**Hand-over after the visit: waiter robot for a restaurant chain**

The chain runs 60 restaurants and can't fill its evening shifts. It wants a robot in the shape of a waiter that holds one tray in front of it, drives from kitchen to table, waits until the guest has lifted the dish, and drives on. The chain owns the robots and repairs them with its own caretakers. We expect 200 a year.

**Given on site**
- Level tiled floor, often greasy, with metal joint strips up to 3 mm high.
- Routes are one-way and marked by a magnetic strip under an 80 mm cover, with a 125 kHz coded card at each table.
- Tables are 750 mm high. The kitchens use 410 x 304 x 40 mm catering trays.
- 24 V on board, as on their floor cleaners.

**What it must do**
- Carry 5 kg of dishes, with the tray's rim 650 to 800 mm above the floor.
- Drive at 0.7 m/s or more, and stop within 0.4 m when loaded.
- Turn on the spot inside a 1,100 mm circle.
- Be no wider than 650 mm and no taller than 1,350 mm, so that staff see over it.
- Weigh no more than 55 kg, since two people lift it into the van.
- Run an 8-hour shift on one charge.
- Stop when it touches a foot or a bag, and when staff press a stop button.
- Keep working after soup is spilled over it.
- Let a caretaker with hand tools change the batteries in 15 minutes and a drive wheel in an hour.

**Money**
Works cost about €3,000 each. All tooling together must stay under €30,000.

**Our side**
We are a general machine builder. We have casting, moulding, welding, machining, sheet metal, forming, printing, finishing and board assembly, in house or at suppliers nearby.

---

## What a loaded tray does to a narrow robot

The tray has to reach past the body to the table, so 5 kg hangs well ahead of the wheels. With 2.6 kg of ballast behind the axle, the pieces add up to 52 kg empty and 57 kg loaded. I estimate the empty centre of mass at 243 mm high and 13 mm ahead of the axle. With the dish 310 mm ahead, it moves to (52 x 13 + 5 x 310) / 57 = 39 mm ahead, and about 285 mm high.

The cases that size things:

- **Tray moment.** A dish near the front rim gives 49 N x 0.43 m. With tray, carrier and arms, that is about 30 N m at the shoulders. Near a corner, one arm takes about 22 N m of it.
- **Stopping.** 0.83 m/s in 0.4 m asks 0.83² / 0.8 = 0.9 m/s².
- **Joint strips.** A 50 mm caster wheel needs 0.54 of its load as push to climb a square 3 mm edge.

## Choosing the layout

| Question | Chosen | Rejected, and why |
|---|---|---|
| Steering | Two driven wheels on a middle axle | A steered wheel with a fixed axle can't turn about the body's centre as simply, and adds an actuator |
| Support | Four casters, 119 mm to each side | One caster in front and one behind would run on the strip's cover |
| Springing | Drive wheels sprung, casters rigid | Sprung casters let the body nod, and the tray's front is 462 mm out |
| Arms | Fixed | Powered shoulders would hold 30 N m all shift; two geared, braked axes don't fit €3,000 |
| Batteries | Lead-acid, low in the base | Lithium is lighter, but dearer, and the weight is useful down here |
| Shells | Vacuum-formed ABS | An injection mould for a skirt nearly 600 mm across would swallow the tooling money |

The tray's corner sweeps a 989 mm circle about the axle's middle. The skirt with its contact edge is 588 mm across.

## Grip, thrust and stopping

Each wheel is 106 mm across. A 25 W, 3,000 rpm motor through 20:1 turns it at 150 rpm, which is 0.83 m/s. Rolling (11 N) plus 0.5 m/s² (29 N) asks 40 N x 0.053 m / 2 = 1.06 N m per wheel. The gearmotor gives 1.47 N m rated and 2.7 N m peak, so peak thrust is 102 N.

Motor and bearings sit in a bent steel cradle, hinged 78 mm ahead of the axle. A 5.3 N/mm spring, squeezed from 52 to 35 mm, presses it down with 90 N. With its own weight, each wheel bears about 120 N. It travels 6 mm up and 5 mm down, which covers the joint strips.

A pivot ahead of the axle makes thrust load the wheel. The price is that braking relieves it, by 53/78 of the braking force. On greasy tile (friction 0.3) each wheel keeps 120 / (1 + 0.68 x 0.3) = 100 N. Two wheels brake with 60 N, so the robot stops in 0.33 m.

On dry tile the danger is too much grip. At a friction of 1 the wheels brake with 2 x 120 / (1 + 0.68) = 143 N, and with the dish near the front rim about 100 N would lift the rear casters. So a 2.6 kg steel block lies on the chassis, 170 mm behind the axle; with it, lifting them takes about 160 N.

The wheel is dished over its outer bearing to keep the overhang short. At full thrust each wheel bears 120 + 0.68 x 51 = 155 N; over 19 mm, on a 12 mm shaft, that gives 17 MPa.

## Carrying the tray without a motor

The load runs from a stainless carrier through wrist pins, 25 mm aluminium rods, metal elbow balls and spigots into a crossbar through the spine. The shells carry none of it. At each shoulder, elbow and wrist, M5 screws pull the inner part against its socket, so the tray doesn't rattle.

- **Upper arm:** 22 N m on the section weakened by its tapped hole (about 1,160 mm³) gives 19 MPa.
- **Spine, 40 x 40 x 2 tube:** 30 N m at the crossbar's hole gives about 13 MPa.

The tray's rim stands at 730 mm, just below the table top. The head stays low enough for the height limit.

## Pieces and how they are made

At 200 a year, sheet, bar and tube work needs only simple jigs. Tooling money goes to formed shells and a few small moulds.

| Pieces | Material | Process | What it asks of the shape |
|---|---|---|---|
| Skirt, hatch, door, torso and head halves | ABS, 3 mm | Vacuum forming, routing | Torso and head split at their widest section; 3.5° draft on the torso |
| Ears | ABS | Injection moulding | One round shape for both sides |
| Visor | Acrylic, 2 mm | Forming | Follows the head's inside |
| Waist, chest and head blocks | ABS | Printing | One flat face to print on |
| Shoulder balls, hands | ABS | Turning | Round about the arm's axis |
| Chassis, decks | S235, 4 and 3 mm | Laser | Flat |
| Ballast | S235, 45 mm | Flame cutting, drilling, tapping | Straight sides, with room round them for a rough cut |
| Cradles, caster, bearing and shell brackets | S235, 2 and 4 mm | Laser, brake | Open U, L and hat sections |
| Battery shelves, head frame | 5052, 2 and 4 mm | Laser, brake | Clinched or tapped fixings |
| Spine, crossbar | S235 tube | Sawing, drilling | Straight, cross-drilled |
| Arm rods; elbow balls, spigots | 6061-T6 | Sawing; turning | Stock diameter for the rods |
| Carrier, wrist pins | 304 | Laser, brake; turning; welding | One blank |
| Wheel shaft, hub, tyre | C45, 6061-T6, TPU | Turning, overmoulding | Tyre moulded on the finished hub |
| Pillars | 11SMnPb30 | Hexagon bar, sawn; studs turned | Threads at the ends |
| Crown cap | Acetal | Turning | Stepped pin |

Motors, gearheads, flange bearings, casters, batteries, relay, sensors and switches are bought.

## Power, stopping and spills

Two 12 V, 22 Ah blocks in series hold 528 Wh. At 70% use and a 45 W mean draw, that is 8.2 hours. Each block has its own fuse, so the link between them is protected too.

Two stop buttons in series break a relay's coil circuit. One sits in the back, out of reach from the front. The other stands on an ear of the tray carrier, beside the tray's front left corner, where a person in front reaches it without leaning over the dish. At rest the relay cuts off both drivers and shorts the motors, which brakes the robot. A contact edge round the hem makes the controller drop the same relay.

Looms climb beside the spine. None runs in the arms: the leads of the tray's sensors and its stop button plug into a socket in the chest, and pulling that plug stops the robot too. Loops let the back cover be taken 100 mm away while connected; the speaker's leads are the shortest. A lap seal under the rear door's seam drains spills past the boards.

## Building it, and getting back in

The bare chassis takes casters, brackets and ballast while it can still be turned over. Drive units, springs, decks and spine follow, then skirt, torso front, arms, torso back and head. The batteries slide in near the end, each before its hatch or door, and then comes the tray.

Hatch and door pull off by hand to reach batteries, fuses and boards. For a wheel, the neck collar slides up, the torso's halves come off and the skirt rides up the spine. The wheel then leaves sideways after one screw.

## Check against the brief

| Target | Verdict |
|---|---|
| 5 kg on the tray | Not shown yet. With the dish near a corner the arm has about 19 MPa; even tripled at the tapped hole, that is under the 95 MPa or so that 6061-T6 bears in fatigue. The wrist pins' 8 mm welded stubs must still be worked out |
| Rim at 650 to 800 mm | Met, 730 mm |
| 0.7 m/s | Met, 0.83 m/s |
| Stop within 0.4 m | To be tested; 0.33 m worked out on greasy tile |
| 1,100 mm turning circle | Met, 989 mm |
| 650 mm wide, 1,350 mm tall | Met, 588 and 1,199 mm |
| 55 kg | To be weighed; the pieces add up to 52 kg with the ballast |
| 8-hour shift | To be tested; 8.2 hours at the estimated draw with new batteries, but 6.6 once age has taken a fifth of their capacity. The mean draw must fall to 37 W, or larger blocks be found within the 55 kg |
| 3 mm joint strips | Missed square-on from rest: with the dish at the tray's front, both front casters need about 112 N, while the motors give 102 N at peak and greasy tile gives the drive wheels about 90 N of grip. The drive wheels themselves need friction of 0.35 to climb, and have 0.3. Larger wheels find no room under the deck and the battery shelves, so before release each strip on a route needs a low ramp in front of it, under every wheel; if the chain won't have ramps, the base must be raised for larger wheels. Until one of these is done, take strips rolling |
| Touch stop and stop button | Provided, with one button in the back and one beside the tray; response to be tested. The contact edge stands out only 4 mm and a stop takes up to 0.33 m, so a touched foot is pushed along: the robot needs a deeper, soft bumper and a lower speed near guests |
| Soup spills | To be tested; the ultrasonic sensor behind the waist's openings must first give way to a sealed one |
| Strip, table cards, waiting for the dish | To be tested; track sensors, card reader and a force sensor under the tray are provided |
| 24 V | Met, two 12 V blocks in series |
| 15-minute battery, one-hour wheel | To be tested |
| €3,000, tooling €30,000 | Not costed, which must be done before release; fixed arms, lead-acid batteries, formed shells and metalwork that needs only jigs serve it |

Weak spots, of which the first stays open:

- **Rear casters are light.** They bear about 43 N each with the dish in the tray's middle. With the dish near the front rim, the ballast leaves only a tenth in hand at a friction of 1, and a hand that still bears on the tray's stop button with about 12 N uses that up. So resistors in the motors' short circuit must limit the braking, yet keep the stop within 0.4 m; they aren't in the model yet. A hard stop on dry tile, also with a hand on that button, is the first test.
- **No holding brake.** It suits level floors only.
- **Wheel access.** A wheel change means taking off the torso's shells.

The change that the joint strips ask for before release isn't in the model yet: it still has the low base with its small wheels, with no ramps for the strips.

design.py (build123d, millimetres) builds the pieces and their assembly, and ends with product, the parts list, where each made piece names the folder of its shop programs. Its other words: bodies: what moves as one, the first standing still; joins: how the copies of a body hold; joints: a tree, each at 0 in the pose drawn; loose: taken away before the rest moves; stops: copies that meet at the end of a range; couples: gears, screws, belts and cables; rolls: how it runs on the floor; springs: their two ends; cables: drawn only; order: each copy with the way it comes from, and how far; show: about six seconds of the product at work; along: threaded on before the wire is fixed; carries: the load of its use; yearly: how many are made in a year; spec: the ratings, loads, sizes and flows of such a product; drives: what moves each axis; tools: tool points with their payload; unit: two parts of one bought reducer or screw. Part 1 of 3:

FILE: design.py
"""Restaurant waiter robot: follows a magnetic strip and carries one tray. It faces -y; its own left is +x."""
import functools
import math

from build123d import *


WALL = 3
BOND, SEAM = 0.2, 0.15  # glue line; what is trimmed off each shell at a seam
# Rows: height, half width, half depth, fullness (2 is an ellipse). The first and last rows run out past the trimmed edge.
SKIRT_ROWS = [(10, 292, 292, 2), (45, 285, 285, 2), (95, 269, 269, 2), (145, 246, 246, 2), (195, 214, 217, 2), (220, 194, 200, 2), (245, 171, 179, 2.05),
              (262, 157, 162, 2.1), (278, 148, 143, 2.25), (293, 143, 123, 2.4), (306, 140, 109, 2.55), (320, 137, 102, 2.6), (345, 134, 99, 2.6)]
TORSO_ROWS = [(305, 143, 107, 2.8), (390, 140, 104, 2.8), (450, 145, 104, 2.8), (520, 155, 107, 2.8), (600, 167, 112, 2.7), (700, 181, 118, 2.6), (780, 191, 122, 2.5),
              (825, 194, 123, 2.4), (850, 190, 119, 2.4), (871, 174, 108, 2.3), (883, 150, 93, 2.2), (889, 110, 70, 2.1), (893, 32, 24, 2)]
HEM_Z, SKIRT_TOP, WAIST_Z = 20, 334, 320
TORSO_DRAFT = 3.5  # each half narrows away from the side seam, to leave its tool
HATCH_W, HATCH_R, HATCH_GAP, HATCH_CORNER = 284, 238, 0.8, 5  # its top edge lies on the radius, 160 over the floor; its corners are round for the cutter
DOOR_R = 190  # service door in the back, as wide as the hatch and tall enough to reach the boards
SEAL_LAP, SEAL_T, SEAL_SQUEEZE, SEAL_END = 12, 3, 0.5, 150  # lap seal under the door's seam; it ends below and outside the middle deck
BIB_EDGE, BIB_SLOPE, BIB_STEP = (0, -64, 888), 27, 9  # the crescent collar: its upper edge, its slope and the step under it
BIB_OVAL, BIB_BACK, BIB_ROUND = (145, 126), 72, 11  # its outline on that slope, how far behind the edge this is centred, and its rounding
NECK_D, NECK_SPIGOT_D, NECK_SPIGOT_TOP = 96, 88.5, 912
NECK_Z = (891, 936)  # the collar stands on a flat, and slides up into the head, which frees the torso's halves
STUB_D, STUB_X, STUB_BLEND = 58, 208.5, 10
SONAR_Z, SONAR_PITCH, SONAR_HOLE, SONAR_CAN = 398, 26, 12, 16  # two openings in the waist, and the transducers behind them
RECESS_Y, RECESS_W, RECESS_Z = 91, 148, (364, 800)  # switch recess in the back
STOP_AT, SWITCH_AT, BREAKER_AT, SOCKET_AT = (0, 690), (-36, 610), (0, 610), (36, 610)  # x, z; the stop button sits between a bracket's flanges
KEYPAD_AT, KEYPAD = (0, 760), (110, 60, 6)
SPEAKER_AT, GRILLE_D, GRILLE_PITCH, GRILLE_RINGS = (0, 490), 6, 9.5, 4  # a third of the cone lies open
TRAY_SOCKET_Z = 658  # in the chest, under the tray
PANEL_HOLE, SOCKET_HOLE, SMALL_PANEL_HOLE = 22.3, 16.2, 12.5  # IEC 60947-5-1 22 mm hole, GX16 socket, and M12 bushes of GX12 socket and breaker

# ---- Head
HEAD_Z, HEAD_R, HEAD_FOOT = 1062, 132, 932
CHIN_ANGLE, CHIN_R = 25, 178  # below this latitude the ball is drawn out into the chin
EAR_X, EAR_R, EAR_LENGTH, EAR_WALL, EAR_SPIGOT = 120, 55, 51, 2.5, 6
VISOR_W, VISOR_H, VISOR_Z, VISOR_BOW, VISOR_CORNER, VISOR_LAP, VISOR_T = 158, 102, 1036, 6, 11, 7, 2
CROWN_D, CROWN_NECK, CROWN_HOLE = 18, 10, 10.5
FACE_Y, FACE_W, FACE_Z, FACE_T = -62, 160, (994, 1134), 4  # head frame
FRAME_KNEE_Z, FRAME_TOP, FRAME_FOOT, FRAME_LEG_W, FRAME_ARM_W = 981, 1172, 937, 70, 36
FRAME_BOLT_Z = (947, 962)
HEAD_BLOCK_AT, HEAD_BLOCK_D = (66, 1122), 20
HEAD_POST_D, HEAD_POST_L = 12, 186.8  # reaches from the frame to the back of the head
EYE_Z, EYE_X, EYE_PITCH, EYE_STANDOFF = 1031, 37, 7, 25  # two hearts of LEDs on a square grid
EYE_OUTLINE = [(-52, -38), (52, -38), (72, -18), (72, 52), (-72, 52), (-72, -18)]
EYE_HOLES = [(-64, 44), (64, 44), (0, -24)]
EYE_PLUG = (28, 42)
VOICE_AT, RADIO_AT, MODULE_PITCH = (-38, 1096), (38, 1096), 36

# ---- Arms and tray
ARM_X, SHOULDER_Z = 245, 834
UPPER_ARM, UPPER_DIP, FOREARM, FORE_DIP = 170, 30, 196, 7
ARM_D, ARM_BORE, ARM_LEAD, ARM_TAP = 25, 25.2, 1, 14  # solid rods; each screw threads into its rod and draws it tight against the socket
ELBOW_R, ELBOW_SEAT, ELBOW_SCREW = 33, 4, 15
SHOULDER_R, SHOULDER_NOSE, SHOULDER_FLAT, SHOULDER_SET, SHOULDER_WELL, SHOULDER_SEAT = 44, 62, 36, 38, 25, 33
SPIGOT_BORE, SPIGOT_END, SPIGOT_CONE, SPIGOT_TAIL, SPIGOT_PIN = 44, 26, 20, 116, 75  # the long tail enters the crossbar before the hand meets its wrist pin
ARM_TAIL, ARM_SCREW_SEAT, WRIST_SEAT, WELL_D = 14, 17, 11, 9  # the screws sit in wells
HAND_CUFF, HAND_SOCKET, HAND_HOLE = 46, 8, 13
WRIST_BACK, WRIST_D, WRIST_BORE, WRIST_STUB_D, WRIST_END = 12, 12, 12.2, 8, 14  # pin from hand to carrier
CROSSBAR_D, CROSSBAR_WALL, CROSSBAR_L, CROSSBAR_HOLE, CROSSBAR_PIN = 30, 2.5, 390, 30.3, 10
TRAY_W, TRAY_D, TRAY_H, TRAY_Y, TRAY_Z = 410, 304, 40, -310, 690
CARRIER_T, CARRIER_X, CARRIER_BEAM, PAD_T, PAD_SIZE = 4, 206, 40, 3, (24, 30)  # under the tray
RAIL_X, RAIL_W, RAIL_REACH, RAIL_STOP, PAD_PITCH = 167, 34, 138, (14, 16), 190
RANGER_Y, RANGER_PITCH = -428, 20
TONGUE_W, TONGUE_END, CLIP, CLIP_WAY, CLIP_X = 18, -185, (14, 10, 6), (11, 3.5), 130  # the leads of sensors and stop button are clipped under the carrier
CARRIER_STOP, STOP_EAR = (232, -410), (95, 40)  # the second stop button, on an ear beside the tray; it stays inside the circle that the tray's corner sweeps

# ---- Base, all
PLATE_T, DECK_T, BEND_R = 4, 3, 4
CHASSIS_D, CHASSIS_Z = 540, 20
DECK_D, DECK_Z = 444, 155
TOP_DECK, TOP_DECK_Z = (240, 190), 218
PILLAR_X, PILLAR_Y, PILLAR_AF, PILLAR_TAP, PILLAR_STUD = 106, 80, 14, 16, 15
BATTERY, BATTERY_Y, TERMINAL_X = (181, 77, 167), 42, 72  # size as it stands; it lies on its side, that far from the axle, and slides out through hatch or door
SHELF_T, SHELF_W, SHELF_RIM, SHELF_SIDE, SHELF_POST = 2, 185, 16, 102, (70, 60)
GUIDE, GUIDE_Y = (100, 10, 3), (101, 124)  # foam tape on both rims and under the deck, squeezed by a third
LIP_X, LIP_W, LIP_Z, RETAINER_Z, FOAM, FOAM_GAP = 30, 28, 60, (50, 112), (80, 20, 6), 4  # the retainer is too short to bridge the terminals
FUSE, FUSE_Z, FUSE_PITCH, FUSE_EAR = (40, 18, 16), 92, 52, 3
BOOT_D, BOOT_H, BOOT_SLEEVE = 18, 9, 16
WHEEL_D, WHEEL_W, TRACK, HUB_D, HUB_DISH_D = 106, 32, 448, 90, 82  # each wheel is dished over its outer bearing, and comes off sideways
HUB_BORE, HUB_HOLES, HUB_HOLE_D, HUB_HOLE_R, WHEEL_NOTCH = 10, 6, 18, 27, 104
SHAFT_D, SHAFT_X, SHAFT_STEP_X, SHAFT_PLAY, SHAFT_FLAT, SHAFT_TAP, SHAFT_WAY = 12, (144, 239.5), 221.5, 0.02, 10, 12, 22
KEY_W, KEY_L, KEY_X, KEY_DEPTH, KEYWAY_TO = 3, 14, 230.5, 1.8, 6.4  # DIN 6885 A 3 x 3
MOTOR_X, MOTOR_RISE, MOTOR_SQUARE, MOTOR_PCD = 124, 10, 60, 70  # 60 mm gearhead flange
GEARBOX_L, MOTOR_FLANGE, MOTOR_L, ENCODER_L, ENCODER_PITCH, GEAR_RATIO = 30, 6, 72, 14, 38, 20
COUPLING_X, COUPLING_L, COUPLING_SCREWS = 130, 25, [(6, 3), (19, 5.5)]  # each set screw's place, and the height of the flat that it bears on
INNER_BEARING_X, CRADLE_X, CRADLE_TOP, CRADLE_WEB = 161, 205, 116, 90
BEARING_PITCH, BEARING_FLANGE, BEARING_L, BEARING_SET = 48, 5.5, 16, 13.5  # KFL001 flange unit
BRACKET_W, BRACKET_TOE, BRACKET_SCREW_X = 72, 134, 143
PIVOT_Y, PIVOT_D, PIVOT_PLAY, BUSH_D, BUSH_BORE, BUSH_L, BUSH_FLANGE = 78, 10, 0.04, 14, 10.05, 8, 2  # the pivots lie ahead of the axle: thrust loads the wheels, and braking doesn't lift the body
DROOP, BUMP = -3.7, 4.4
SUPPORT_W, SUPPORT_PITCH, END_PLAY = 28, 26, 0.4
SPRING_D, SPRING_WIRE, SPRING_COILS, SPRING_FREE = 28, 2.5, 4.5, 52  # 5.3 N/mm, 90 N as fitted; with its own weight each wheel bears 120 N, and the casters bear the rest
SEAT_FLANGE, SEAT_H, SEAT_D, SEAT_FLOOR, SEAT_WELL = 2, 7, 22, 4, 9  # a short spigot in each end coil leaves the spring free to lean
BUFFER_AT, BUFFER_H = (187, 28), 30
CASTER_R, CASTER_ANGLE = 225, 58  # four casters near the rim carry the body rigidly, well to the sides of the magnetic strip
CASTER_H, CASTER_WHEEL_D, CASTER_TRAIL, CASTER_PLATE, CASTER_PITCH, CASTER_ROOM = 70, 50, 20, 60, 45, 100
CASTER_FOOT_X, CASTER_FOOT_Y = 73, 18
TRACKER_Y, TRACKER_PITCH, TRACKER = 130, 136, (118, 20, 17)
BALLAST, BALLAST_H, BALLAST_SCREW = [(82, 145), (66, 182), (34, 202)], 45, (50, 165)  # half its outline; it fills the room between rear track sensor, casters and battery shelf
READER_AT, READER_PITCH, READER_PLATE_T = (0, -172), 70, 2
READER_WINDOW = (52, 100)  # runs forward from the track sensor's window, so that no close ring of steel shorts the reader's coil
DIN_Y, DIN_PITCH = -150, 78  # EN 60715 rail 35 x 7.5, on the middle deck
SWITCHGEAR_Y = {"terminal": -126, "relay": -152}
VENT, VENT_Y = (140, 60), 70
SKIRT_BRACKETS, DOOR_BRACKETS, SKIRT_BRACKET_W = (-35, -18, 18, 35, 145, 162, 198, 215), (260, 280, 80, 100), 20
CATCH_LIFT, CATCH_R = 1.5, 260  # the brackets stand on grommets
EDGE_T, EDGE_H = 4, 6  # contact edge round the hem
SPINE, SPINE_WALL, SPINE_TOP, FOOT, FOOT_T, FOOT_PITCH = 40, 2, 972, 120, 6, 90
SPACER_D, SPACER_WALL, SPACER_HOLE = 10, 1.5, 10.2
TIE_Z = (355, 570, 790)
HAT_T, HAT_H, HAT_X, HAT_STEP, HAT_BOLT = 2, 48, 57, 14, 12
CHEST_BLOCK_Z, BLOCK_W, BLOCK_H, SONAR_BOSS = 690, 128, 14, (26, 52)
BOARD_T, BOARD_STANDOFF = 1.6, 10
MAIN_BOARD, MAIN_AT, MAIN_PITCH = (132, 72), (0, 159), (122, 62)
DRIVER_BOARD, DRIVER_AT, DRIVER_PITCH = (56, 44), (104, 146), (48, 36)
DECK_GROMMETS, TOP_GROMMETS, GROMMET_HOLE, SMALL_GROMMET_HOLE = [(58, 0), (-58, 0), (152, -104), (-152, 104), (152, 104)], [(-84, 0)], 26, 10
MAIN_PLUGS = {"right driver": (-50, -29), "right encoder": (-37, -29), "stop": (-25, -29), "radio": (-13, -29), "voice": (1.5, -29), "eyes": (16, -29), "left encoder": (30.5, -29),
              "left driver": (44, -29), "relay": (-50, 29), "charger": (-40.5, 29), "keypad": (-27.5, 29), "tray": (-11, 29), "sonar": (4.5, 29), "reader": (17, 29),
              "front track": (28.5, 29), "rear track": (40, 29), "edge": (50.5, 29), "supply": (-58, 0)}
DRIVER_PLUGS = {"supply": (-10, -15), "motor": (10, -15), "signal": (0, 16)}
MAIN_PLUS_PIN, DRIVER_PLUS_PIN, VOICE_GROUND_PIN = Vector(0, -2), Vector(2, 0), Vector(3.75, 0)  # from a plug's middle to that pin; a supply's plus is pin 1, and its minus lies opposite
CLEAR = {3: 3.4, 4: 4.5, 5: 5.5, 6: 6.6, 8: 9}
STANDOFF_HOLE, CLINCH_HOLE, STUD_HOLE, INSERT_HOLE, INSERT_L = 4.2, 5.4, 6, 5, 6

# ---- Worked out
CHASSIS_TOP, DECK_TOP, TOP_DECK_TOP = CHASSIS_Z + PLATE_T, DECK_Z + DECK_T, TOP_DECK_Z + PLATE_T
SPINE_Z = TOP_DECK_TOP + FOOT_T
SHELF_Z = CASTER_H + PLATE_T
SHELF_TOP = SHELF_Z + SHELF_T
BATTERY_END = BATTERY_Y + BATTERY[2]
RETAINER_Y = BATTERY_END + FOAM_GAP
SPACER_L = SPINE - SPINE_WALL
AXLE_Z, WHEEL_X = WHEEL_D / 2, TRACK / 2
SPRING_X, SPRING_Z = (MOTOR_X + CRADLE_X) / 2, CRADLE_TOP + SEAT_FLANGE
SPRING_L = DECK_Z - SEAT_FLANGE - SPRING_Z
HUB_FLOOR = SHAFT_STEP_X - WHEEL_X
CATCH_Z = CHASSIS_TOP + CATCH_LIFT
SUPPORT_L = CRADLE_X - MOTOR_X - 2 * (PLATE_T + BUSH_FLANGE + END_PLAY)
BUSH_OUT = BUSH_L - BUSH_FLANGE - PLATE_T
PIN_GRIP = CRADLE_X - MOTOR_X + 2 * (BUSH_OUT + END_PLAY)
HAT_Y = RECESS_Y - WALL
HAT_Z = (SONAR_Z, CHEST_BLOCK_Z)
CARRIER_TOP = TRAY_Z - PAD_T
VISOR_SIZE = (VISOR_W + 2 * VISOR_LAP, VISOR_H + VISOR_LAP)
SIDES = (1, -1)  # left, right
ON_FLOOR = (Align.CENTER, Align.CENTER, Align.MIN)
UP, DOWN, FRONT, BACK, LEFT, RIGHT = (0, 0, 1), (0, 0, -1), (0, -1, 0), (0, 1, 0), (1, 0, 0), (-1, 0, 0)


def dipped(angle):
    """Forward, and so many degrees below level."""
    return Vector(0, -math.cos(math.radians(angle)), -math.sin(math.radians(angle)))


def corners(w, h, centre=(0, 0)):
    return [(centre[0] + i * w / 2, centre[1] + j * h / 2) for i in SIDES for j in SIDES]


def polar(r, angle):
    return r * math.cos(math.radians(angle)), r * math.sin(math.radians(angle))


UPPER_WAY, FORE_WAY = dipped(UPPER_DIP), dipped(FORE_DIP)
UPPER_TOP, FORE_TOP = dipped(UPPER_DIP - 90), dipped(FORE_DIP - 90)
SHOULDER = Vector(0, 0, SHOULDER_Z)
ELBOW = SHOULDER + UPPER_WAY * UPPER_ARM
HAND = ELBOW + FORE_WAY * FOREARM
WRIST = HAND - FORE_WAY * WRIST_BACK
ELBOW_BEND = UPPER_DIP - FORE_DIP

# Hole patterns
PILLARS = corners(2 * PILLAR_X, 2 * PILLAR_Y)
SUPPORT_SCREWS = [(s * SPRING_X + i * SUPPORT_PITCH / 2, -PIVOT_Y) for s in SIDES for i in SIDES]
CASTER_ANGLES = (-CASTER_ANGLE, CASTER_ANGLE - 180, 180 - CASTER_ANGLE, CASTER_ANGLE)  # front left, front right, rear right, rear left
CASTER_SPOTS = [polar(CASTER_R, a) for a in CASTER_ANGLES]
CASTERS = [Pos(spot) * Rot(0, 0, a + 90) for spot, a in zip(CASTER_SPOTS, CASTER_ANGLES)]
CASTER_FEET = [tuple((c * Pos(foot)).position)[:2] for c in CASTERS for foot in corners(2 * CASTER_FOOT_X, 2 * CASTER_FOOT_Y)]
CASTER_SCREWS = corners(CASTER_PITCH, CASTER_PITCH)
TRACKER_SCREWS = corners(TRACKER_PITCH, 2 * TRACKER_Y)
READER_SCREWS = [(READER_AT[0] + i * READER_PITCH / 2, READER_AT[1]) for i in SIDES]
BALLAST_SCREWS = [(s * BALLAST_SCREW[0], BALLAST_SCREW[1]) for s in SIDES]
DIN_STUDS = [(0, DIN_Y + i * DIN_PITCH / 2) for i in SIDES]
CATCHES = [polar(CATCH_R, a) for a in SKIRT_BRACKETS + DOOR_BRACKETS]
SHELF_POSTS = corners(2 * SHELF_POST[0], 2 * SHELF_POST[1])
LIP_SCREWS = [(s * LIP_X, LIP_Z) for s in SIDES]
FUSE_SCREWS = [(s * FUSE_PITCH / 2, FUSE_Z) for s in SIDES]
SPRINGS = [(s * SPRING_X, 0) for s in SIDES]
BUFFERS = [(s * BUFFER_AT[0], BUFFER_AT[1]) for s in SIDES]
BOARD_POSTS = corners(*MAIN_PITCH, MAIN_AT) + [p for s in SIDES for p in corners(*DRIVER_PITCH, (s * DRIVER_AT[0], DRIVER_AT[1]))]
FOOT_BOLTS = corners(FOOT_PITCH, FOOT_PITCH)
MOTOR_SCREWS = [(y, z + AXLE_Z + MOTOR_RISE) for y, z in (polar(MOTOR_PCD / 2, a) for a in range(45, 360, 90))]
BEARING_SCREWS = [i * BEARING_PITCH / 2 for i in SIDES]
SPINE_BOLT_Z = [z + i * HAT_BOLT for z in HAT_Z for i in SIDES] + [*FRAME_BOLT_Z]
BACK_SCREWS = [(i * HAT_X, z) for z in HAT_Z for i in SIDES]
SONAR_HOLES = [SONAR_Z + i * SONAR_PITCH / 2 for i in SIDES]
GRILLE = [(SPEAKER_AT[0] + GRILLE_PITCH * (i + j / 2), SPEAKER_AT[1] + polar(GRILLE_PITCH * j, 60)[1])
          for j in range(-GRILLE_RINGS, GRILLE_RINGS + 1) for i in range(-GRILLE_RINGS, GRILLE_RINGS + 1) if abs(i + j) <= GRILLE_RINGS]
EYE_POSTS = [(x, EYE_Z + z) for x, z in EYE_HOLES]
EYE_WAY = (EYE_PLUG[0], EYE_Z + EYE_PLUG[1])
MODULE_POSTS = [(x + i * MODULE_PITCH / 2, z) for x, z in (VOICE_AT, RADIO_AT) for i in SIDES]
HEAD_BLOCKS = [(s * HEAD_BLOCK_AT[0], HEAD_BLOCK_AT[1]) for s in SIDES]
RANGER_SCREWS = [(s * RAIL_X + i * RANGER_PITCH / 2, RANGER_Y) for s in SIDES for i in SIDES]

# Turned profiles: (along the axis, radius); a third word rounds the way there, tangent to the stretch before.
ARC = "arc"
SHOULDER_PROFILE = [(-SHOULDER_R, 0), (0, SHOULDER_R, ARC), (SHOULDER_NOSE, 15, ARC), (SHOULDER_NOSE, 0)]
ELBOW_PROFILE = [(-ELBOW_R, 0), (0, ELBOW_R, ARC), (30, math.sqrt(ELBOW_R ** 2 - 30 ** 2), ARC), (30, 0)]
HAND_PROFILE = [(42, 0), (33.1, 19.6, ARC), (0, 32, ARC), (-HAND_CUFF, 14.5, ARC), (-HAND_CUFF, 0)]
SPIGOT_PROFILE = [(-SPIGOT_TAIL, 0), (-SPIGOT_TAIL, 11.35), (1 - SPIGOT_TAIL, 12.35), (CROSSBAR_L / 2 - ARM_X, 12.35), (CROSSBAR_L / 2 - ARM_X, 16), (-26, 16),
                  (-SPIGOT_CONE, SPIGOT_BORE / 2 - 0.1), (SPIGOT_END - 1, SPIGOT_BORE / 2 - 0.1), (SPIGOT_END, SPIGOT_BORE / 2 - 1.1), (SPIGOT_END, 0)]
WRIST_L = ARM_X + WRIST_END - CARRIER_X
WRIST_PROFILE = [(0, 0), (0, WRIST_STUB_D / 2 - 0.1), (CARRIER_T, WRIST_STUB_D / 2 - 0.1), (CARRIER_T, WRIST_D / 2), (WRIST_L - 1, WRIST_D / 2), (WRIST_L, WRIST_D / 2 - 1), (WRIST_L, 0)]
HUB_PROFILE = [(-WHEEL_W / 2, 0), (-WHEEL_W / 2, HUB_D / 2), (WHEEL_W / 2, HUB_D / 2), (WHEEL_W / 2, 0)]
SHAFT_L, SHAFT_R = SHAFT_X[1] - SHAFT_X[0], (SHAFT_D - SHAFT_PLAY) / 2
STEP_L, STEP_R = SHAFT_STEP_X - SHAFT_X[0], (HUB_BORE - SHAFT_PLAY) / 2
SHAFT_PROFILE = [(0, 0), (0, SHAFT_R - 0.5), (0.5, SHAFT_R), (STEP_L, SHAFT_R), (STEP_L, STEP_R), (SHAFT_L - 0.5, STEP_R), (SHAFT_L, STEP_R - 0.5), (SHAFT_L, 0)]
PIN_R, CLIP_GROOVE, PIN_LEAD = (PIVOT_D - PIVOT_PLAY) / 2, (8, 1.05), 0.3  # groove for DIN 6799 8
PIN_PROFILE = [(-3, 0), (-3, 7), (0, 7), (0, PIN_R), (PIN_GRIP + 3.5, PIN_R), (PIN_GRIP + 4, PIN_R - 0.5), (PIN_GRIP + 4, 0)]
BUSH_PROFILE = [(-BUSH_FLANGE, 0), (-BUSH_FLANGE, 9), (0, 9), (0, BUSH_D / 2 + 0.025), (BUSH_L - BUSH_FLANGE - 0.5, BUSH_D / 2 + 0.025), (BUSH_L - BUSH_FLANGE, BUSH_D / 2 - 0.3), (BUSH_L - BUSH_FLANGE, 0)]
SEAT_PROFILE = [(0, 0), (0, 16), (SEAT_FLANGE, 16), (SEAT_FLANGE, SEAT_D / 2), (SEAT_H - 1, SEAT_D / 2), (SEAT_H, SEAT_D / 2 - 1), (SEAT_H, 0)]
CROWN_L = HEAD_Z + HEAD_R - FRAME_TOP
CROWN_PROFILE = [(0, 0), (0, CROWN_NECK / 2), (CROWN_L, CROWN_NECK / 2), (CROWN_L, CROWN_D / 2), (CROWN_L + 1, CROWN_D / 2), (CROWN_L + 2.5, CROWN_D / 2 - 2), (CROWN_L + 2.5, 0)]


# ---------------------------------------------------------------- features
def drill(at, along, d, depth):
    """A round hole in the part that is being built."""
    with Locations(Plane(at, z_dir=along)):
        Cylinder(d / 2, depth, align=ON_FLOOR, mode=Mode.SUBTRACT)


def lead_in(at, along, d, size=0.5):
    """The chamfer at a hole's mouth."""
    with Locations(Plane(at, z_dir=along)):
        Cone(d / 2 + size, d / 2, size, align=ON_FLOOR, mode=Mode.SUBTRACT)


def pierce(spots, d):
    """Round holes in the sketch that is being drawn."""
    with Locations(*spots):
        Circle(d / 2, mode=Mode.SUBTRACT)


def peg(at, along, d, length):
    return Solid.make_cylinder(d / 2, length, Plane(at, z_dir=along))


def room(x, y, z):
    return Solid.make_box(x[1] - x[0], y[1] - y[0], z[1] - z[0], Plane((x[0], y[0], z[0])))


def contour(profile):
    """The edges of a turned profile, x along the axis and y the radius."""
    edges, way = [], Vector(0, 1)
    for a, b in zip(profile, profile[1:]):
        edges.append(Edge.make_tangent_arc(a[:2], way, b[:2]) if ARC in b else Edge.make_line(a[:2], b[:2]))
        way = edges[-1] % 1
    return edges


def turned(profile, axis=Axis.Z):
    plane = Plane.XY if axis == Axis.X else Plane.ZX
    revolve(plane * Face(Wire([*contour(profile), Edge.make_line(profile[-1][:2], profile[0][:2])])), axis)


def rod_profile(span, d, lead):
    """A bar with a lead-in at each end."""
    return [(span[0], 0), (span[0], d / 2 - lead), (span[0] + lead, d / 2), (span[1] - lead, d / 2), (span[1], d / 2 - lead), (span[1], 0)]


def strip(line, t, r, plane):
    """The section of a sheet t thick along its centre line, bent at the inside radius r."""
    points = [Vector(p) for p in line]
    ways = [(b - a).normalized() for a, b in zip(points, points[1:])]
    normals = [Vector(-w.Y, w.X) for w in (ways[0], *ways, ways[-1])]
    mitres = [(m + n) * (t / 2 / (1 + m.dot(n))) for m, n in zip(normals, normals[1:])]
    face = Face(Wire.make_polygon([p + m for p, m in zip(points, mitres)] + [p - m for p, m in zip(points, mitres)][::-1]))
    for p, m, a, b in zip(points[1:], mitres[1:], ways, ways[1:]):
        inward = m if a.cross(b).Z > 0 else -m
        for corner, radius in ((p + inward, r), (p - inward, r + t)):
            face = face.fillet_2d(radius, [min(face.vertices(), key=lambda v: (Vector(v) - corner).length)])
    return plane * face


def mirrored(half):
    """A centre line or outline from its half on the plus side."""
    return [(-u, v) for u, v in half[::-1]] + list(half)


def row_at(rows, share):
    """The row at that share of the way, on curves that pass through the given rows and never overshoot them."""
    steps = [math.hypot(b[0] - a[0], max(abs(b[1] - a[1]), abs(b[2] - a[2]))) for a, b in zip(rows, rows[1:])]
    rates = [[(v - u) / h for u, v in zip(a, b)] for a, b, h in zip(rows, rows[1:], steps)]
    slopes = [rates[0], *([2 * p * q / (p + q) if p * q > 0 else 0 for p, q in zip(a, b)] for a, b in zip(rates, rates[1:])), rates[-1]]
    s, k = share * sum(steps), 0
    while k < len(steps) - 1 and s > steps[k]:
        s, k = s - steps[k], k + 1
    t, h = s / steps[k], steps[k]
    return [(1 + 2 * t) * (1 - t) ** 2 * a + t * (1 - t) ** 2 * h * p + t * t * (3 - 2 * t) * b + t * t * (t - 1) * h * q
            for a, b, p, q in zip(rows[k], rows[k + 1], slopes[k], slopes[k + 1])]


def skin_point(rows, share, turn, inset=0.0, draft=0.0):
    """A point of the skin, or that far under it. The draft narrows the section toward the front."""
    def spot(share, turn):
        z, a, b, n = row_at(rows, share)
        c, s = math.cos(turn), math.sin(turn)
        r = (abs(c) ** n + abs(s) ** n) ** (-1 / n)
        return Vector((a + math.tan(math.radians(draft)) * b * r * s) * r * c, b * r * s, z)

    out = (spot(share, turn + 0.01) - spot(share, turn - 0.01)).cross(spot(share + 0.01, turn) - spot(share - 0.01, turn)).normalized()
    return spot(share, turn) - out * inset


def lofted(rows, inset, count, draft=0.0, round_=24):
    """A smooth upright solid through the rows."""
    rings = []
    for i in range(count):
        points = [skin_point(rows, i / (count - 1), math.pi / 2 + 2 * math.pi * k / round_, inset, draft) for k in range(round_)]
        if i in (0, count - 1):
            points = [Vector(p.X, p.Y, points[0].Z) for p in points]
        rings.append(Wire([Edge.make_spline(points, periodic=True, parameters=list(range(round_ + 1)))]))
    return Solid.make_loft(rings)


def skirt_radius(z, inset=0.0):
    """Where the skirt's side passes that height; its lower part is round."""
    low, high = -0.05, 0.7
    for _ in range(24):
        point = skin_point(SKIRT_ROWS, (low + high) / 2, 0, inset)
        low, high = ((low + high) / 2, high) if point.Z < z else (low, (low + high) / 2)
    return point.X


# ---------------------------------------------------------------- skins, each as a solid; inset gives the room inside
FAR = (-400, 400)


@functools.cache
def skirt_body(inset=0):
    return lofted(SKIRT_ROWS, inset, 32)


@functools.cache
def trunk(inset=0):
    return lofted(TORSO_ROWS, inset, 44, TORSO_DRAFT)


def over_collar(inset):
    """What is taken off the chest to leave the crescent collar on it."""
    slope = Plane(BIB_EDGE, x_dir=LEFT, z_dir=dipped(BIB_SLOPE - 90)).location
    rounding = [polar(BIB_ROUND - inset, angle) for angle in range(-20, 81, 20)]
    rings = [Pos(0, BIB_BACK, rise - BIB_ROUND) * Rot(0, 0, 90) * Wire([Edge.make_ellipse(*(half - BIB_ROUND + out for half in BIB_OVAL[::-1]))]) for out, rise in rounding]
    return slope * room((-250, 250), (-200, 100), (-BIB_STEP - inset, 100)).cut(Solid.make_loft(rings))


@functools.cache
def torso_body(inset=0, back=False):
    """The front half of waist and chest with neck spigot and shoulder stubs; the back is the same, with the switch recess in place of the collar."""
    with BuildPart() as body:
        add(trunk(inset))
        add(room(FAR, FAR, (NECK_Z[0] - inset, HEAD_Z)), mode=Mode.SUBTRACT)
        if back:
            with BuildSketch(Plane.XZ.offset(RECESS_Y - inset)):
                with Locations((0, sum(RECESS_Z) / 2)):
                    grown = 2 * inset * math.tan(math.pi / 8)
                    RectangleRounded(RECESS_W + grown, RECESS_Z[1] - RECESS_Z[0] + grown, 8 + grown / 2)
            extrude(amount=45, taper=-45, mode=Mode.SUBTRACT)
        else:
            add(over_collar(inset), mode=Mode.SUBTRACT)
        add(peg((0, 0, SHOULDER_Z + STUB_D / 2 + 2), UP, NECK_SPIGOT_D - 2 * inset, NECK_SPIGOT_TOP + 4 * inset - SHOULDER_Z - STUB_D / 2 - 2))
        add(peg((-STUB_X - 4 * inset, 0, SHOULDER_Z), LEFT, STUB_D - 2 * inset, 2 * STUB_X + 8 * inset))
        fillet(body.edges(Select.NEW), STUB_BLEND + inset)
    return body.part


@functools.cache
def head_body(inset=0):
    r, angle = HEAD_R - inset, math.radians(CHIN_ANGLE)
    centre = Vector((HEAD_R - CHIN_R) * math.cos(angle), (CHIN_R - HEAD_R) * math.sin(angle))
    foot = HEAD_FOOT - HEAD_Z - min(inset, WALL)
    with BuildPart() as body:
        with BuildSketch(Plane.YZ.shift_origin((0, 0, HEAD_Z))):
            with BuildLine():
                ball = CenterArc((0, 0), r, 90, -90 - CHIN_ANGLE)
                chin = TangentArc(ball @ 1, (centre.X + math.sqrt((CHIN_R - inset) ** 2 - (foot - centre.Y) ** 2), foot), tangent=ball % 1)
                Polyline(chin @ 1, (0, foot), ball @ 0)
            make_face()
        revolve(axis=Axis.Z)
    return body.part


def visor_window():
    """The window's outline in the front view: a rectangle with bowed edges and round corners."""
    x, z = VISOR_W / 2, VISOR_H / 2
    with BuildSketch() as window:
        with BuildLine():
            for s in SIDES:
                ThreePointArc((-s * x, s * (z - VISOR_BOW)), (0, s * z), (s * x, s * (z - VISOR_BOW)))
                Line((s * x, s * (z - VISOR_BOW)), (s * x, -s * (z - VISOR_BOW)))
        make_face()
        fillet(window.vertices(), VISOR_CORNER)
    return window.sketch.face()


# ---------------------------------------------------------------- shells
def hatch_outline(r, gap=0):
    """Hatch or door, or its opening, seen from above. The door is drawn facing forward, and is turned round in the robot."""
    with BuildSketch() as outline:
        Rectangle(HATCH_W + 2 * gap, FAR[1], align=(Align.CENTER, Align.MAX))
        Circle(r - gap, mode=Mode.SUBTRACT)
        fillet(outline.vertices().group_by(Axis.Y)[-1], HATCH_CORNER + max(gap, 0))
    return outline.sketch.face()


def make_skirt():
    outside, inside, openings = skirt_body(), skirt_body(WALL), (hatch_outline(HATCH_R, HATCH_GAP), Rot(0, 0, 180) * hatch_outline(DOOR_R, HATCH_GAP))
    with BuildPart() as part:
        add(outside)
        add(room(FAR, FAR, (HEM_Z, SKIRT_TOP)), mode=Mode.INTERSECT)
        add(inside, mode=Mode.SUBTRACT)
        for opening in openings:
            extrude(opening, SKIRT_TOP, UP, mode=Mode.SUBTRACT)
    return part.part


def skirt_panel(r):
    outside, inside, outline = skirt_body(), skirt_body(WALL), hatch_outline(r)
    with BuildPart() as part:
        add(outside)
        extrude(Pos(0, 0, HEM_Z) * outline, SKIRT_TOP, UP, mode=Mode.INTERSECT)
        add(inside, mode=Mode.SUBTRACT)
    return part.part


def make_hatch():
    return skirt_panel(HATCH_R)


def make_door():
    return skirt_panel(DOOR_R)


def torso_half(back):
    outside, inside = torso_body(0, back), torso_body(WALL, back)
    with BuildPart() as part:
        add(outside)
        add(room(FAR, (FAR[0], -SEAM), (WAIST_Z, HEAD_Z)), mode=Mode.INTERSECT)
        add(inside, mode=Mode.SUBTRACT)
        with BuildSketch(Plane.XZ.offset(HAT_Y - 10)):
            for x, z, d in torso_holes(back):
                with Locations((x, z)):
                    Circle(d / 2)
        extrude(amount=45, mode=Mode.SUBTRACT)
    return part.part


def torso_holes(back):
    """x, z and diameter. The back half is drawn facing forward, and is turned round in the robot."""
    if not back:
        return [(0, z, SONAR_HOLE) for z in SONAR_HOLES] + [(0, TRAY_SOCKET_Z, SMALL_PANEL_HOLE)]
    panel = ((STOP_AT, PANEL_HOLE), (SWITCH_AT, PANEL_HOLE), (BREAKER_AT, SMALL_PANEL_HOLE), (SOCKET_AT, SOCKET_HOLE), (KEYPAD_AT, SOCKET_HOLE))
    return [(x, z, CLEAR[4] + 1) for x, z in BACK_SCREWS] + [(-x, z, d) for (x, z), d in panel] + [(x, z, GRILLE_D) for x, z in GRILLE]


def make_torso_front():
    return torso_half(False)


def make_torso_back():
    return torso_half(True)


def head_half(back):
    outside, inside, window = head_body(), head_body(WALL), visor_window()
    with BuildPart() as part:
        add(outside)
        add(room((SEAM - EAR_X, EAR_X - SEAM), (SEAM, FAR[1]) if back else (FAR[0], -SEAM), (HEAD_FOOT, HEAD_Z + FAR[1])), mode=Mode.INTERSECT)
        add(inside, mode=Mode.SUBTRACT)
        drill((0, 0, HEAD_Z + HEAD_R - 10), UP, CROWN_HOLE, 20)
        if back:
            drill((0, HEAD_R - 10, HEAD_Z), BACK, CLEAR[4], 20)
        else:
            extrude(Plane.XZ.shift_origin((0, 0, VISOR_Z)) * window, FAR[1], FRONT, mode=Mode.SUBTRACT)
    return part.part


def make_head_front():
    return head_half(False)


def make_head_back():
    return head_half(True)


def make_visor():
    outside, inside = head_body(WALL + BOND), head_body(WALL + BOND + VISOR_T)
    x, z = VISOR_SIZE[0] / 2, VISOR_SIZE[1] / 2
    with BuildPart() as part:
        add(outside)
        add(room((-x, x), (FAR[0], 0), (VISOR_Z - z, VISOR_Z + z)), mode=Mode.INTERSECT)
        add(inside, mode=Mode.SUBTRACT)
    return part.part


def ear_sections():
    """Outside and inside of the ear, as radius and height over the head's side."""
    spigot = math.sqrt((HEAD_R - WALL) ** 2 - EAR_X ** 2) - 0.5
    outside = [(EAR_R, 0), (EAR_R, 1), (EAR_R - 3, 9), (48, 11), (23, 46), (14, EAR_LENGTH), (0, EAR_LENGTH)]
    inside = [(0, EAR_LENGTH - EAR_WALL), (13.3, EAR_LENGTH - EAR_WALL), (21.3, 44), (spigot - 2.6, 12), (spigot - 2.2, -EAR_SPIGOT), (spigot - 0.2, -EAR_SPIGOT), (spigot, 7), (EAR_R - 4.8, 7), (EAR_R - 2.4, 0)]
    return outside, inside


def make_ear():
    outside, inside = ear_sections()
    with BuildPart() as part:
        with BuildSketch(Plane.XZ) as section:
            Polygon(*(outside + inside), align=None)
            for corner, r in ((outside[2], 2.5), (outside[3], 2), (outside[4], 8), (outside[5], 10), (inside[1], 7.5), (inside[2], 5.5), (inside[3], 3), (inside[6], 0.7), (inside[7], 0.7)):
                fillet(section.vertices().sort_by_distance(corner)[0], r)
        revolve(axis=Axis.Z)
    return part.part


def make_neck_collar():
    with BuildPart() as part:
        with BuildSketch():
            Circle(NECK_D / 2)
            Circle(NECK_D / 2 - WALL, mode=Mode.SUBTRACT)
        extrude(amount=NECK_Z[1] - NECK_Z[0])
    return part.part


def make_crown_cap():
    with BuildPart() as part:
        turned(CROWN_PROFILE)
        drill((0, 0, 0), UP, CLEAR[4], 2 * CROWN_L)
    return part.part


def torso_block(z, sonar):
    """A bar bonded inside the front shell, which takes its two screws"""
    inside = trunk(WALL + BOND)
    with BuildPart() as part:
        with BuildSketch(Plane.XZ.offset(HAT_Y)):
            with Locations((0, z - HAT_STEP)):
                RectangleRounded(BLOCK_W, BLOCK_H, 4)
            if sonar:
                with Locations((0, z)):
                    RectangleRounded(*SONAR_BOSS, 4)
        extrude(amount=40)
        add(inside, mode=Mode.INTERSECT)
        for s in SIDES:
            drill((s * HAT_X, -HAT_Y, z - HAT_STEP), FRONT, INSERT_HOLE, INSERT_L + 1)
        for h in SONAR_HOLES if sonar else ():
            drill((0, -HAT_Y, h), FRONT, SONAR_CAN + 0.4, 40)
    return part.part


def make_waist_block():
    return torso_block(SONAR_Z, True)


def make_chest_block():
    return torso_block(CHEST_BLOCK_Z, False)


def make_head_block():
    """Bonded inside the forehead; drawn straight over the head's centre"""
    inside, z = head_body(WALL + BOND), HEAD_Z + math.hypot(HEAD_BLOCK_AT[0], HEAD_BLOCK_AT[1] - HEAD_Z)
    with BuildPart() as part:
        with BuildSketch(Plane.XZ.offset(-FACE_Y)):
            with Locations((0, z)):
                Circle(HEAD_BLOCK_D / 2)
        extrude(amount=37)
        add(inside, mode=Mode.INTERSECT)
        drill((0, FACE_Y, z), FRONT, INSERT_HOLE, INSERT_L + 2)
    return part.part


# ---------------------------------------------------------------- arms: z runs toward the hand, y is the arm's top
def shoulder_ball(side):
    with BuildPart() as part:
        turned(SHOULDER_PROFILE)
        drill((-side * SHOULDER_FLAT, 0, 0), (-side, 0, 0), 2 * SHOULDER_R, 20)
        drill((-side * SHOULDER_FLAT, 0, 0), (side, 0, 0), SPIGOT_BORE, SHOULDER_FLAT + SPIGOT_END)
        drill((0, 0, 0), UP, ARM_BORE, SHOULDER_NOSE)
        drill((0, 0, 0), BACK, WELL_D, SHOULDER_R)
        drill((0, 0, 0), (side, 0, 0), CLEAR[5], SHOULDER_R)
        drill((side * SHOULDER_SEAT, 0, 0), (side, 0, 0), WELL_D, SHOULDER_R)
        for way in (BACK, (side, 0, 0)):
            drill((0, 0, SHOULDER_SET), way, 6, SHOULDER_R)
        drill((0, SHOULDER_WELL, SHOULDER_SET), BACK, WELL_D, SHOULDER_R)
    return part.part


def make_left_shoulder_ball():
    return shoulder_ball(1)


def make_right_shoulder_ball():
    return shoulder_ball(-1)


def make_shoulder_spigot():
    """Carries the upper arm in the crossbar. It has a screw's seat above and below, so that it serves both sides"""
    with BuildPart() as part:
        turned(SPIGOT_PROFILE, Axis.X)
        drill((0, 0, -ARM_TAIL), UP, ARM_BORE, SPIGOT_BORE)
        for s in SIDES:
            drill((0, 0, 0), (0, s, 0), CLEAR[5], SPIGOT_BORE)
            drill((0, s * ARM_SCREW_SEAT, 0), (0, s, 0), WELL_D, SPIGOT_BORE)
        drill((0, 0, 0), LEFT, 5, SPIGOT_END)
        drill((-SPIGOT_PIN, 0, -20), UP, 6, 40)
    return part.part


UPPER_ARM_SPAN, FOREARM_SPAN = (-ARM_TAIL, UPPER_ARM - ELBOW_SEAT), (ELBOW_SEAT, FOREARM + HAND_SOCKET)
UPPER_ARM_TAPS, FOREARM_TAPS = [(0, Vector(FRONT)), (UPPER_ARM - ELBOW_SCREW, Vector(BACK))], [(ELBOW_SCREW, Vector(FRONT))]  # place, and the way in
WRIST_AT = FOREARM - WRIST_BACK


def arm_rod(span, taps):
    turned(rod_profile(span, ARM_D, ARM_LEAD))
    for z, way in taps:
        drill(Vector(0, 0, z) - way * (ARM_D / 2), way, 5, ARM_TAP)
        drill(Vector(0, 0, z) - way * (ARM_D / 2), way, 4.2, ARM_TAP + 2)


def make_upper_arm():
    with BuildPart() as part:
        arm_rod(UPPER_ARM_SPAN, UPPER_ARM_TAPS)
    return part.part


def make_forearm():
    """The wrist screw seats in it, and draws the wrist pin tight against its bore once the carrier is set level."""
    with BuildPart() as part:
        arm_rod(FOREARM_SPAN, FOREARM_TAPS)
        drill((-ARM_D, 0, WRIST_AT), LEFT, WRIST_BORE, 2 * ARM_D)
        drill((0, 0, WRIST_AT), BACK, CLEAR[5], ARM_D)
        drill((0, WRIST_SEAT, WRIST_AT), BACK, WELL_D, ARM_D)
    return part.part


# The elbow's two sockets: the way out of the ball, and the side from which each screw goes in
ELBOW_SOCKETS = [(Vector(UP), Vector(BACK)), (Vector(DOWN).rotate(Axis.X, ELBOW_BEND), Vector(FRONT).rotate(Axis.X, ELBOW_BEND))]


def make_elbow_ball():
    with BuildPart() as part:
        turned(ELBOW_PROFILE)
        for way, top in ELBOW_SOCKETS:
            drill(way * ELBOW_SEAT, way, ARM_BORE, ELBOW_R)
            drill(way * ELBOW_SCREW, top, CLEAR[5], ELBOW_R)
            drill(way * ELBOW_SCREW + top * ARM_SCREW_SEAT, top, WELL_D, ELBOW_R)
    return part.part


def hand(side):
    with BuildPart() as part:
        turned(HAND_PROFILE)
        drill((0, 0, -HAND_CUFF), UP, ARM_BORE, HAND_CUFF + HAND_SOCKET)
        drill((side * (WRIST_END + 2), 0, -WRIST_BACK), (-side, 0, 0), HAND_HOLE, 60)
        drill((0, 0, -WRIST_BACK), BACK, WELL_D, 40)
    return part.part


def make_left_hand():
    return hand(1)


def make_right_hand():
    return hand(-1)


def make_wrist_pin():
    with BuildPart() as part:
        turned(WRIST_PROFILE, Axis.X)
        drill((ARM_X - CARRIER_X, -WRIST_D, 0), BACK, 5, 2 * WRIST_D)
    return part.part


def make_crossbar():
    with BuildPart() as part:
        turned(CROSSBAR_PROFILE, Axis.X)
        drill((-CROSSBAR_L / 2, 0, 0), LEFT, CROSSBAR_D - 2 * CROSSBAR_WALL, CROSSBAR_L)
        for x, way, d in CROSSBAR_HOLES:
            drill(Vector(x, 0, 0) - way * (CROSSBAR_D / 2), way, d, CROSSBAR_D)
    return part.part


CROSSBAR_PROFILE = rod_profile((-CROSSBAR_L / 2, CROSSBAR_L / 2), CROSSBAR_D, ARM_LEAD)
CROSSBAR_HOLES = [(0, Vector(BACK), CROSSBAR_PIN), *[(s * (ARM_X - SPIGOT_PIN), UPPER_WAY, 6.1) for s in SIDES]]


def make_tray_carrier():
    """A beam slung between the hands, with a rail under each side of the tray, an ear for the stop button and a tongue that leads the cables back."""
    z, x = CARRIER_TOP - CARRIER_T / 2, CARRIER_X + CARRIER_T / 2
    beam = strip(mirrored([(x - 17, z), (x, z + 24), (x, WRIST.Z + 9)]), CARRIER_T, CARRIER_T, Plane.XZ.offset(-WRIST.Y))
    stops = strip(mirrored([(RAIL_REACH + CARRIER_T / 2, z), (RAIL_REACH + CARRIER_T / 2, CARRIER_TOP + RAIL_STOP[1])]), CARRIER_T, CARRIER_T, Plane.YZ.shift_origin((0, TRAY_Y, 0)))
    with BuildPart() as part:
        extrude(beam, CARRIER_BEAM / 2, both=True)
        fillet(part.edges().filter_by(Axis.X).group_by(Axis.Z)[-1], 8)
        for s in SIDES:
            extrude(Pos(s * RAIL_X, 0, 0) * stops, RAIL_STOP[0] / 2, both=True)
            drill((s * CARRIER_X, WRIST.Y, WRIST.Z), (s, 0, 0), WRIST_STUB_D, CARRIER_T)
        with BuildSketch(Plane.XY.offset(CARRIER_TOP)):
            with Locations(*[(s * RAIL_X, TRAY_Y) for s in SIDES]):
                RectangleRounded(RAIL_W, 2 * (RAIL_REACH - 10), 3)
            with Locations((0, (WRIST.Y + TONGUE_END) / 2)):
                RectangleRounded(TONGUE_W, TONGUE_END - WRIST.Y, 3)
            with Locations((CARRIER_STOP[0] + STOP_EAR[1] / 2, CARRIER_STOP[1])):
                RectangleRounded(*STOP_EAR, STOP_EAR[1] / 2 - 1, align=(Align.MAX, Align.CENTER))
        extrude(amount=-CARRIER_T)
        for x, y in RANGER_SCREWS:
            drill((x, y, CARRIER_TOP), DOWN, CLEAR[3], CARRIER_T)
        drill((*CARRIER_STOP, CARRIER_TOP), DOWN, PANEL_HOLE, CARRIER_T)
    return part.part


def make_rubber_pad():
    with BuildPart() as part:
        with BuildSketch():
            RectangleRounded(*PAD_SIZE, 3)
        extrude(amount=PAD_T)
    return part.part


# ---------------------------------------------------------------- frame, all
def make_chassis():
    with BuildPart() as part:
        with BuildSketch() as plate:
            Circle(CHASSIS_D / 2)
            with Locations(*[c * Pos(0, -CASTER_ROOM / 2) for c in CASTERS]):
                SlotCenterToCenter(CASTER_ROOM, CASTER_ROOM, rotation=90, mode=Mode.SUBTRACT)
            with Locations(*[(s * CHASSIS_D / 2, 0) for s in SIDES]):
                RectangleRounded(CHASSIS_D - TRACK + WHEEL_W + 8, WHEEL_NOTCH, 4, mode=Mode.SUBTRACT)
            fillet([v for v in plate.vertices() if Vector(v).length > CHASSIS_D / 2 - 1 and abs(v.Y) > 1], 4)
            with Locations(*[(0, s * TRACKER_Y) for s in SIDES]):
                RectangleRounded(TRACKER[0] + 2, TRACKER[1] + 4, 2, mode=Mode.SUBTRACT)
            with Locations((READER_AT[0], -TRACKER_Y)):
                RectangleRounded(*READER_WINDOW, 4, align=(Align.CENTER, Align.MAX), mode=Mode.SUBTRACT)
            pierce(PILLARS, CLEAR[8])
            pierce(CATCHES, SMALL_GROMMET_HOLE)
            pierce(BALLAST_SCREWS, CLEAR[8])
            pierce(SUPPORT_SCREWS + CASTER_FEET + SHELF_POSTS + TRACKER_SCREWS + READER_SCREWS, 4)
        extrude(amount=PLATE_T)
    return part.part


def make_ballast():
    """Keeps the rear casters down in a hard stop. It is alike on both sides, so that it doesn't draw the track sensor's reading to one of them."""
    with BuildPart() as part:
        with BuildSketch():
            Polygon(*mirrored(BALLAST), align=None)
        extrude(amount=BALLAST_H)
        for x, y in BALLAST_SCREWS:
            drill((x, y, 0), UP, 8, PILLAR_TAP)
            drill((x, y, 0), UP, 6.8, PILLAR_TAP + 4)
    return part.part


def make_middle_deck():
    with BuildPart() as part:
        with BuildSketch():
            Circle(DECK_D / 2)
            with Locations(*[(0, s * VENT_Y) for s in SIDES]):  # vents over the batteries
                RectangleRounded(*VENT, 15, mode=Mode.SUBTRACT)
            pierce(PILLARS, CLEAR[8])
            pierce(DECK_GROMMETS, GROMMET_HOLE)
            pierce(BOARD_POSTS, STANDOFF_HOLE)
            pierce(BUFFERS, CLEAR[6])
            pierce(SPRINGS, 4)
            pierce(DIN_STUDS, STUD_HOLE)
        extrude(amount=DECK_T)
    return part.part


def make_top_deck():
    with BuildPart() as part:
        with BuildSketch():
            RectangleRounded(*TOP_DECK, 14)
            pierce(PILLARS + FOOT_BOLTS, CLEAR[8])
            pierce(TOP_GROMMETS, GROMMET_HOLE)
        extrude(amount=PLATE_T)
    return part.part


LOWER_PILLAR_L, UPPER_PILLAR_L, STUD_RELIEF = DECK_Z - CHASSIS_TOP, TOP_DECK_Z - DECK_TOP, (6.2, 2.5)


def pillar(length, stud):
    with BuildPart() as part:
        with BuildSketch():
            RegularPolygon(PILLAR_AF / 2, 6, major_radius=False)
        extrude(amount=length)
        for z, way in [(length, DOWN)] + ([] if stud else [(0, UP)]):
            drill((0, 0, z), way, 8, PILLAR_TAP)
            drill((0, 0, z), way, 6.8, PILLAR_TAP + 4)
        if stud:
            turned([(-PILLAR_STUD, 0), (-PILLAR_STUD, 3), (1 - PILLAR_STUD, 4), (-STUD_RELIEF[1], 4), (-STUD_RELIEF[1], STUD_RELIEF[0] / 2), (0, STUD_RELIEF[0] / 2), (0, 0)])
    return part.part


def make_lower_pillar():
    return pillar(LOWER_PILLAR_L, False)


def make_upper_pillar():
    return pillar(UPPER_PILLAR_L, True)


def make_caster_bracket():
    x, t = CASTER_ROOM / 2 + 2 + PLATE_T / 2, PLATE_T / 2
    section = strip(mirrored([(x, CASTER_H + t), (x, CHASSIS_TOP + t), (CASTER_FOOT_X + 9, CHASSIS_TOP + t)]), PLATE_T, BEND_R, Plane.XZ)
    with BuildPart() as part:
        extrude(section, CASTER_PLATE / 2, both=True)
        for x, y in CASTER_SCREWS:
            drill((x, y, CASTER_H), UP, CLEAR[6], PLATE_T)
        for x, y in corners(2 * CASTER_FOOT_X, 2 * CASTER_FOOT_Y):
            drill((x, y, CHASSIS_TOP), UP, CLEAR[4] + 1, PLATE_T)
    return part.part

def make_battery_shelf():
    """The front one. Its ears lie on two casters' brackets and its inner end on two posts, with a rim on three sides and two lips for the retainer."""
    t, bend = SHELF_T / 2, 2 * SHELF_T
    z, x, rim = SHELF_Z + t, SHELF_W / 2 + t, SHELF_TOP + SHELF_RIM
    inner, outer = -BATTERY_Y - SHELF_T, bend - RETAINER_Y
    sides = strip(mirrored([(x, z), (x, rim)]), SHELF_T, SHELF_T, Plane.XZ.offset(-inner + 6))
    stop = strip([(inner - 3, z), (t - BATTERY_Y, z), (t - BATTERY_Y, rim)], SHELF_T, SHELF_T, Plane.YZ)
    lip = strip([(outer + 3, z), (t - RETAINER_Y, z), (t - RETAINER_Y, RETAINER_Z[0])], SHELF_T, SHELF_T, Plane.YZ)
    with BuildPart() as part:
        add(room((SHELF_T - SHELF_W / 2, SHELF_W / 2 - SHELF_T), (outer, inner), (SHELF_Z, SHELF_TOP)))
        extrude(sides, SHELF_SIDE, FRONT)
        extrude(stop, SHELF_W / 2 - 8, both=True)
        with BuildSketch(Plane.XY.offset(SHELF_Z)):
            with Locations(*CASTERS[:2]):
                RectangleRounded(CASTER_PLATE + 10, CASTER_PLATE + 4, 5)
        extrude(amount=SHELF_T)
        with BuildSketch(Plane.XY.offset(SHELF_Z)):  # the track sensor comes out through the window
            with Locations((0, -TRACKER_Y)):
                RectangleRounded(TRACKER_PITCH + 18, 30, 5)
            with Locations(*READER_SCREWS):  # a driver reaches the card reader's screws
                Circle(6)
            with Locations(*CASTERS[:2]), Locations(*CASTER_SCREWS):
                Circle(STUD_HOLE / 2)
        extrude(amount=SHELF_T, mode=Mode.SUBTRACT)
        for x, z in LIP_SCREWS:
            extrude(Pos(x, 0, 0) * lip, LIP_W / 2, both=True)
            drill((x, -RETAINER_Y, z), BACK, CLINCH_HOLE, SHELF_T)
    return part.part


def make_battery_retainer():
    """Carries its battery's fuse; its y is the height over the floor."""
    with BuildPart() as part:
        with BuildSketch():
            with Locations((0, sum(RETAINER_Z) / 2)):
                RectangleRounded(2 * LIP_X + LIP_W, RETAINER_Z[1] - RETAINER_Z[0], 4)
            pierce(LIP_SCREWS, CLEAR[4] + 1)
            pierce(FUSE_SCREWS, 4)
        extrude(amount=DECK_T)
    return part.part


def make_reader_plate():
    with BuildPart() as part:
        with BuildSketch():
            RectangleRounded(READER_PITCH + 14, 54, 5)
            pierce([(i * READER_PITCH / 2, 0) for i in SIDES], CLEAR[4])
        extrude(amount=READER_PLATE_T)
    return part.part


def make_skirt_bracket():
    """Bonded inside skirt, hatch or door; its foot lies over the chassis and carries a catch stud."""
    z, under = CATCH_Z + PLATE_T / 2, WALL + BOND + PLATE_T / 2
    low, high = ((skirt_radius(h, under), h) for h in (CATCH_Z + 8, CATCH_Z + 28))
    knee = low[0] + (high[0] - low[0]) * (z - low[1]) / (high[1] - low[1])
    section = strip([(CATCH_R - 10, z), (knee, z), high], PLATE_T, BEND_R, Plane.XZ)
    with BuildPart() as part:
        extrude(section, SKIRT_BRACKET_W / 2, both=True)
        drill((CATCH_R, 0, CATCH_Z), UP, 4, PLATE_T)
    return part.part


def make_spine():
    with BuildPart() as part:
        with BuildSketch(Plane.XY.offset(SPINE_Z)):
            RectangleRounded(SPINE, SPINE, 2 * SPINE_WALL)
            RectangleRounded(SPINE - 2 * SPINE_WALL, SPINE - 2 * SPINE_WALL, SPINE_WALL, mode=Mode.SUBTRACT)
        extrude(amount=SPINE_TOP - SPINE_Z)
        drill((-SPINE, 0, SHOULDER_Z), LEFT, CROSSBAR_HOLE, 2 * SPINE)
        drill((0, -SPINE, SHOULDER_Z), BACK, CROSSBAR_PIN, 2 * SPINE)
        for z in SPINE_BOLT_Z:
            drill((0, -SPINE / 2, z), BACK, SPACER_HOLE, SPINE_WALL)
            drill((0, 0, z), BACK, CLEAR[6], SPINE)
    return part.part


def make_spine_spacer():
    """Passes the spine's front wall and bears on its rear one, so that a bolt can't crush the tube."""
    with BuildPart() as part:
        with BuildSketch():
            Circle(SPACER_D / 2)
            Circle(SPACER_D / 2 - SPACER_WALL, mode=Mode.SUBTRACT)
        extrude(amount=SPACER_L)
    return part.part


def make_spine_foot():
    with BuildPart() as part:
        with BuildSketch():
            RectangleRounded(FOOT, FOOT, 12)
            pierce(FOOT_BOLTS, CLEAR[8])
            pierce([(0, 0)], 20)
        extrude(amount=FOOT_T)
    return part.part


def make_shell_bracket():
    """Drawn as it sits behind the spine. In front it sits upside down, so that a driver reaches its screws through the rear one's large holes."""
    t = HAT_T / 2
    section = strip(mirrored([(17, SPINE / 2 + t), (HAT_X - 18, HAT_Y - t), (HAT_X + 11, HAT_Y - t)]), HAT_T, HAT_T, Plane.XY)
    with BuildPart() as part:
        extrude(section, HAT_H / 2, both=True)
        for s in SIDES:
            drill((0, SPINE / 2, s * HAT_BOLT), BACK, CLEAR[6], HAT_T)
            for z, d in ((HAT_STEP, CLEAR[4] + 1), (0, CLINCH_HOLE), (-HAT_STEP, 10)):
                drill((s * HAT_X, HAT_Y, z), FRONT, d, HAT_T)
    return part.part
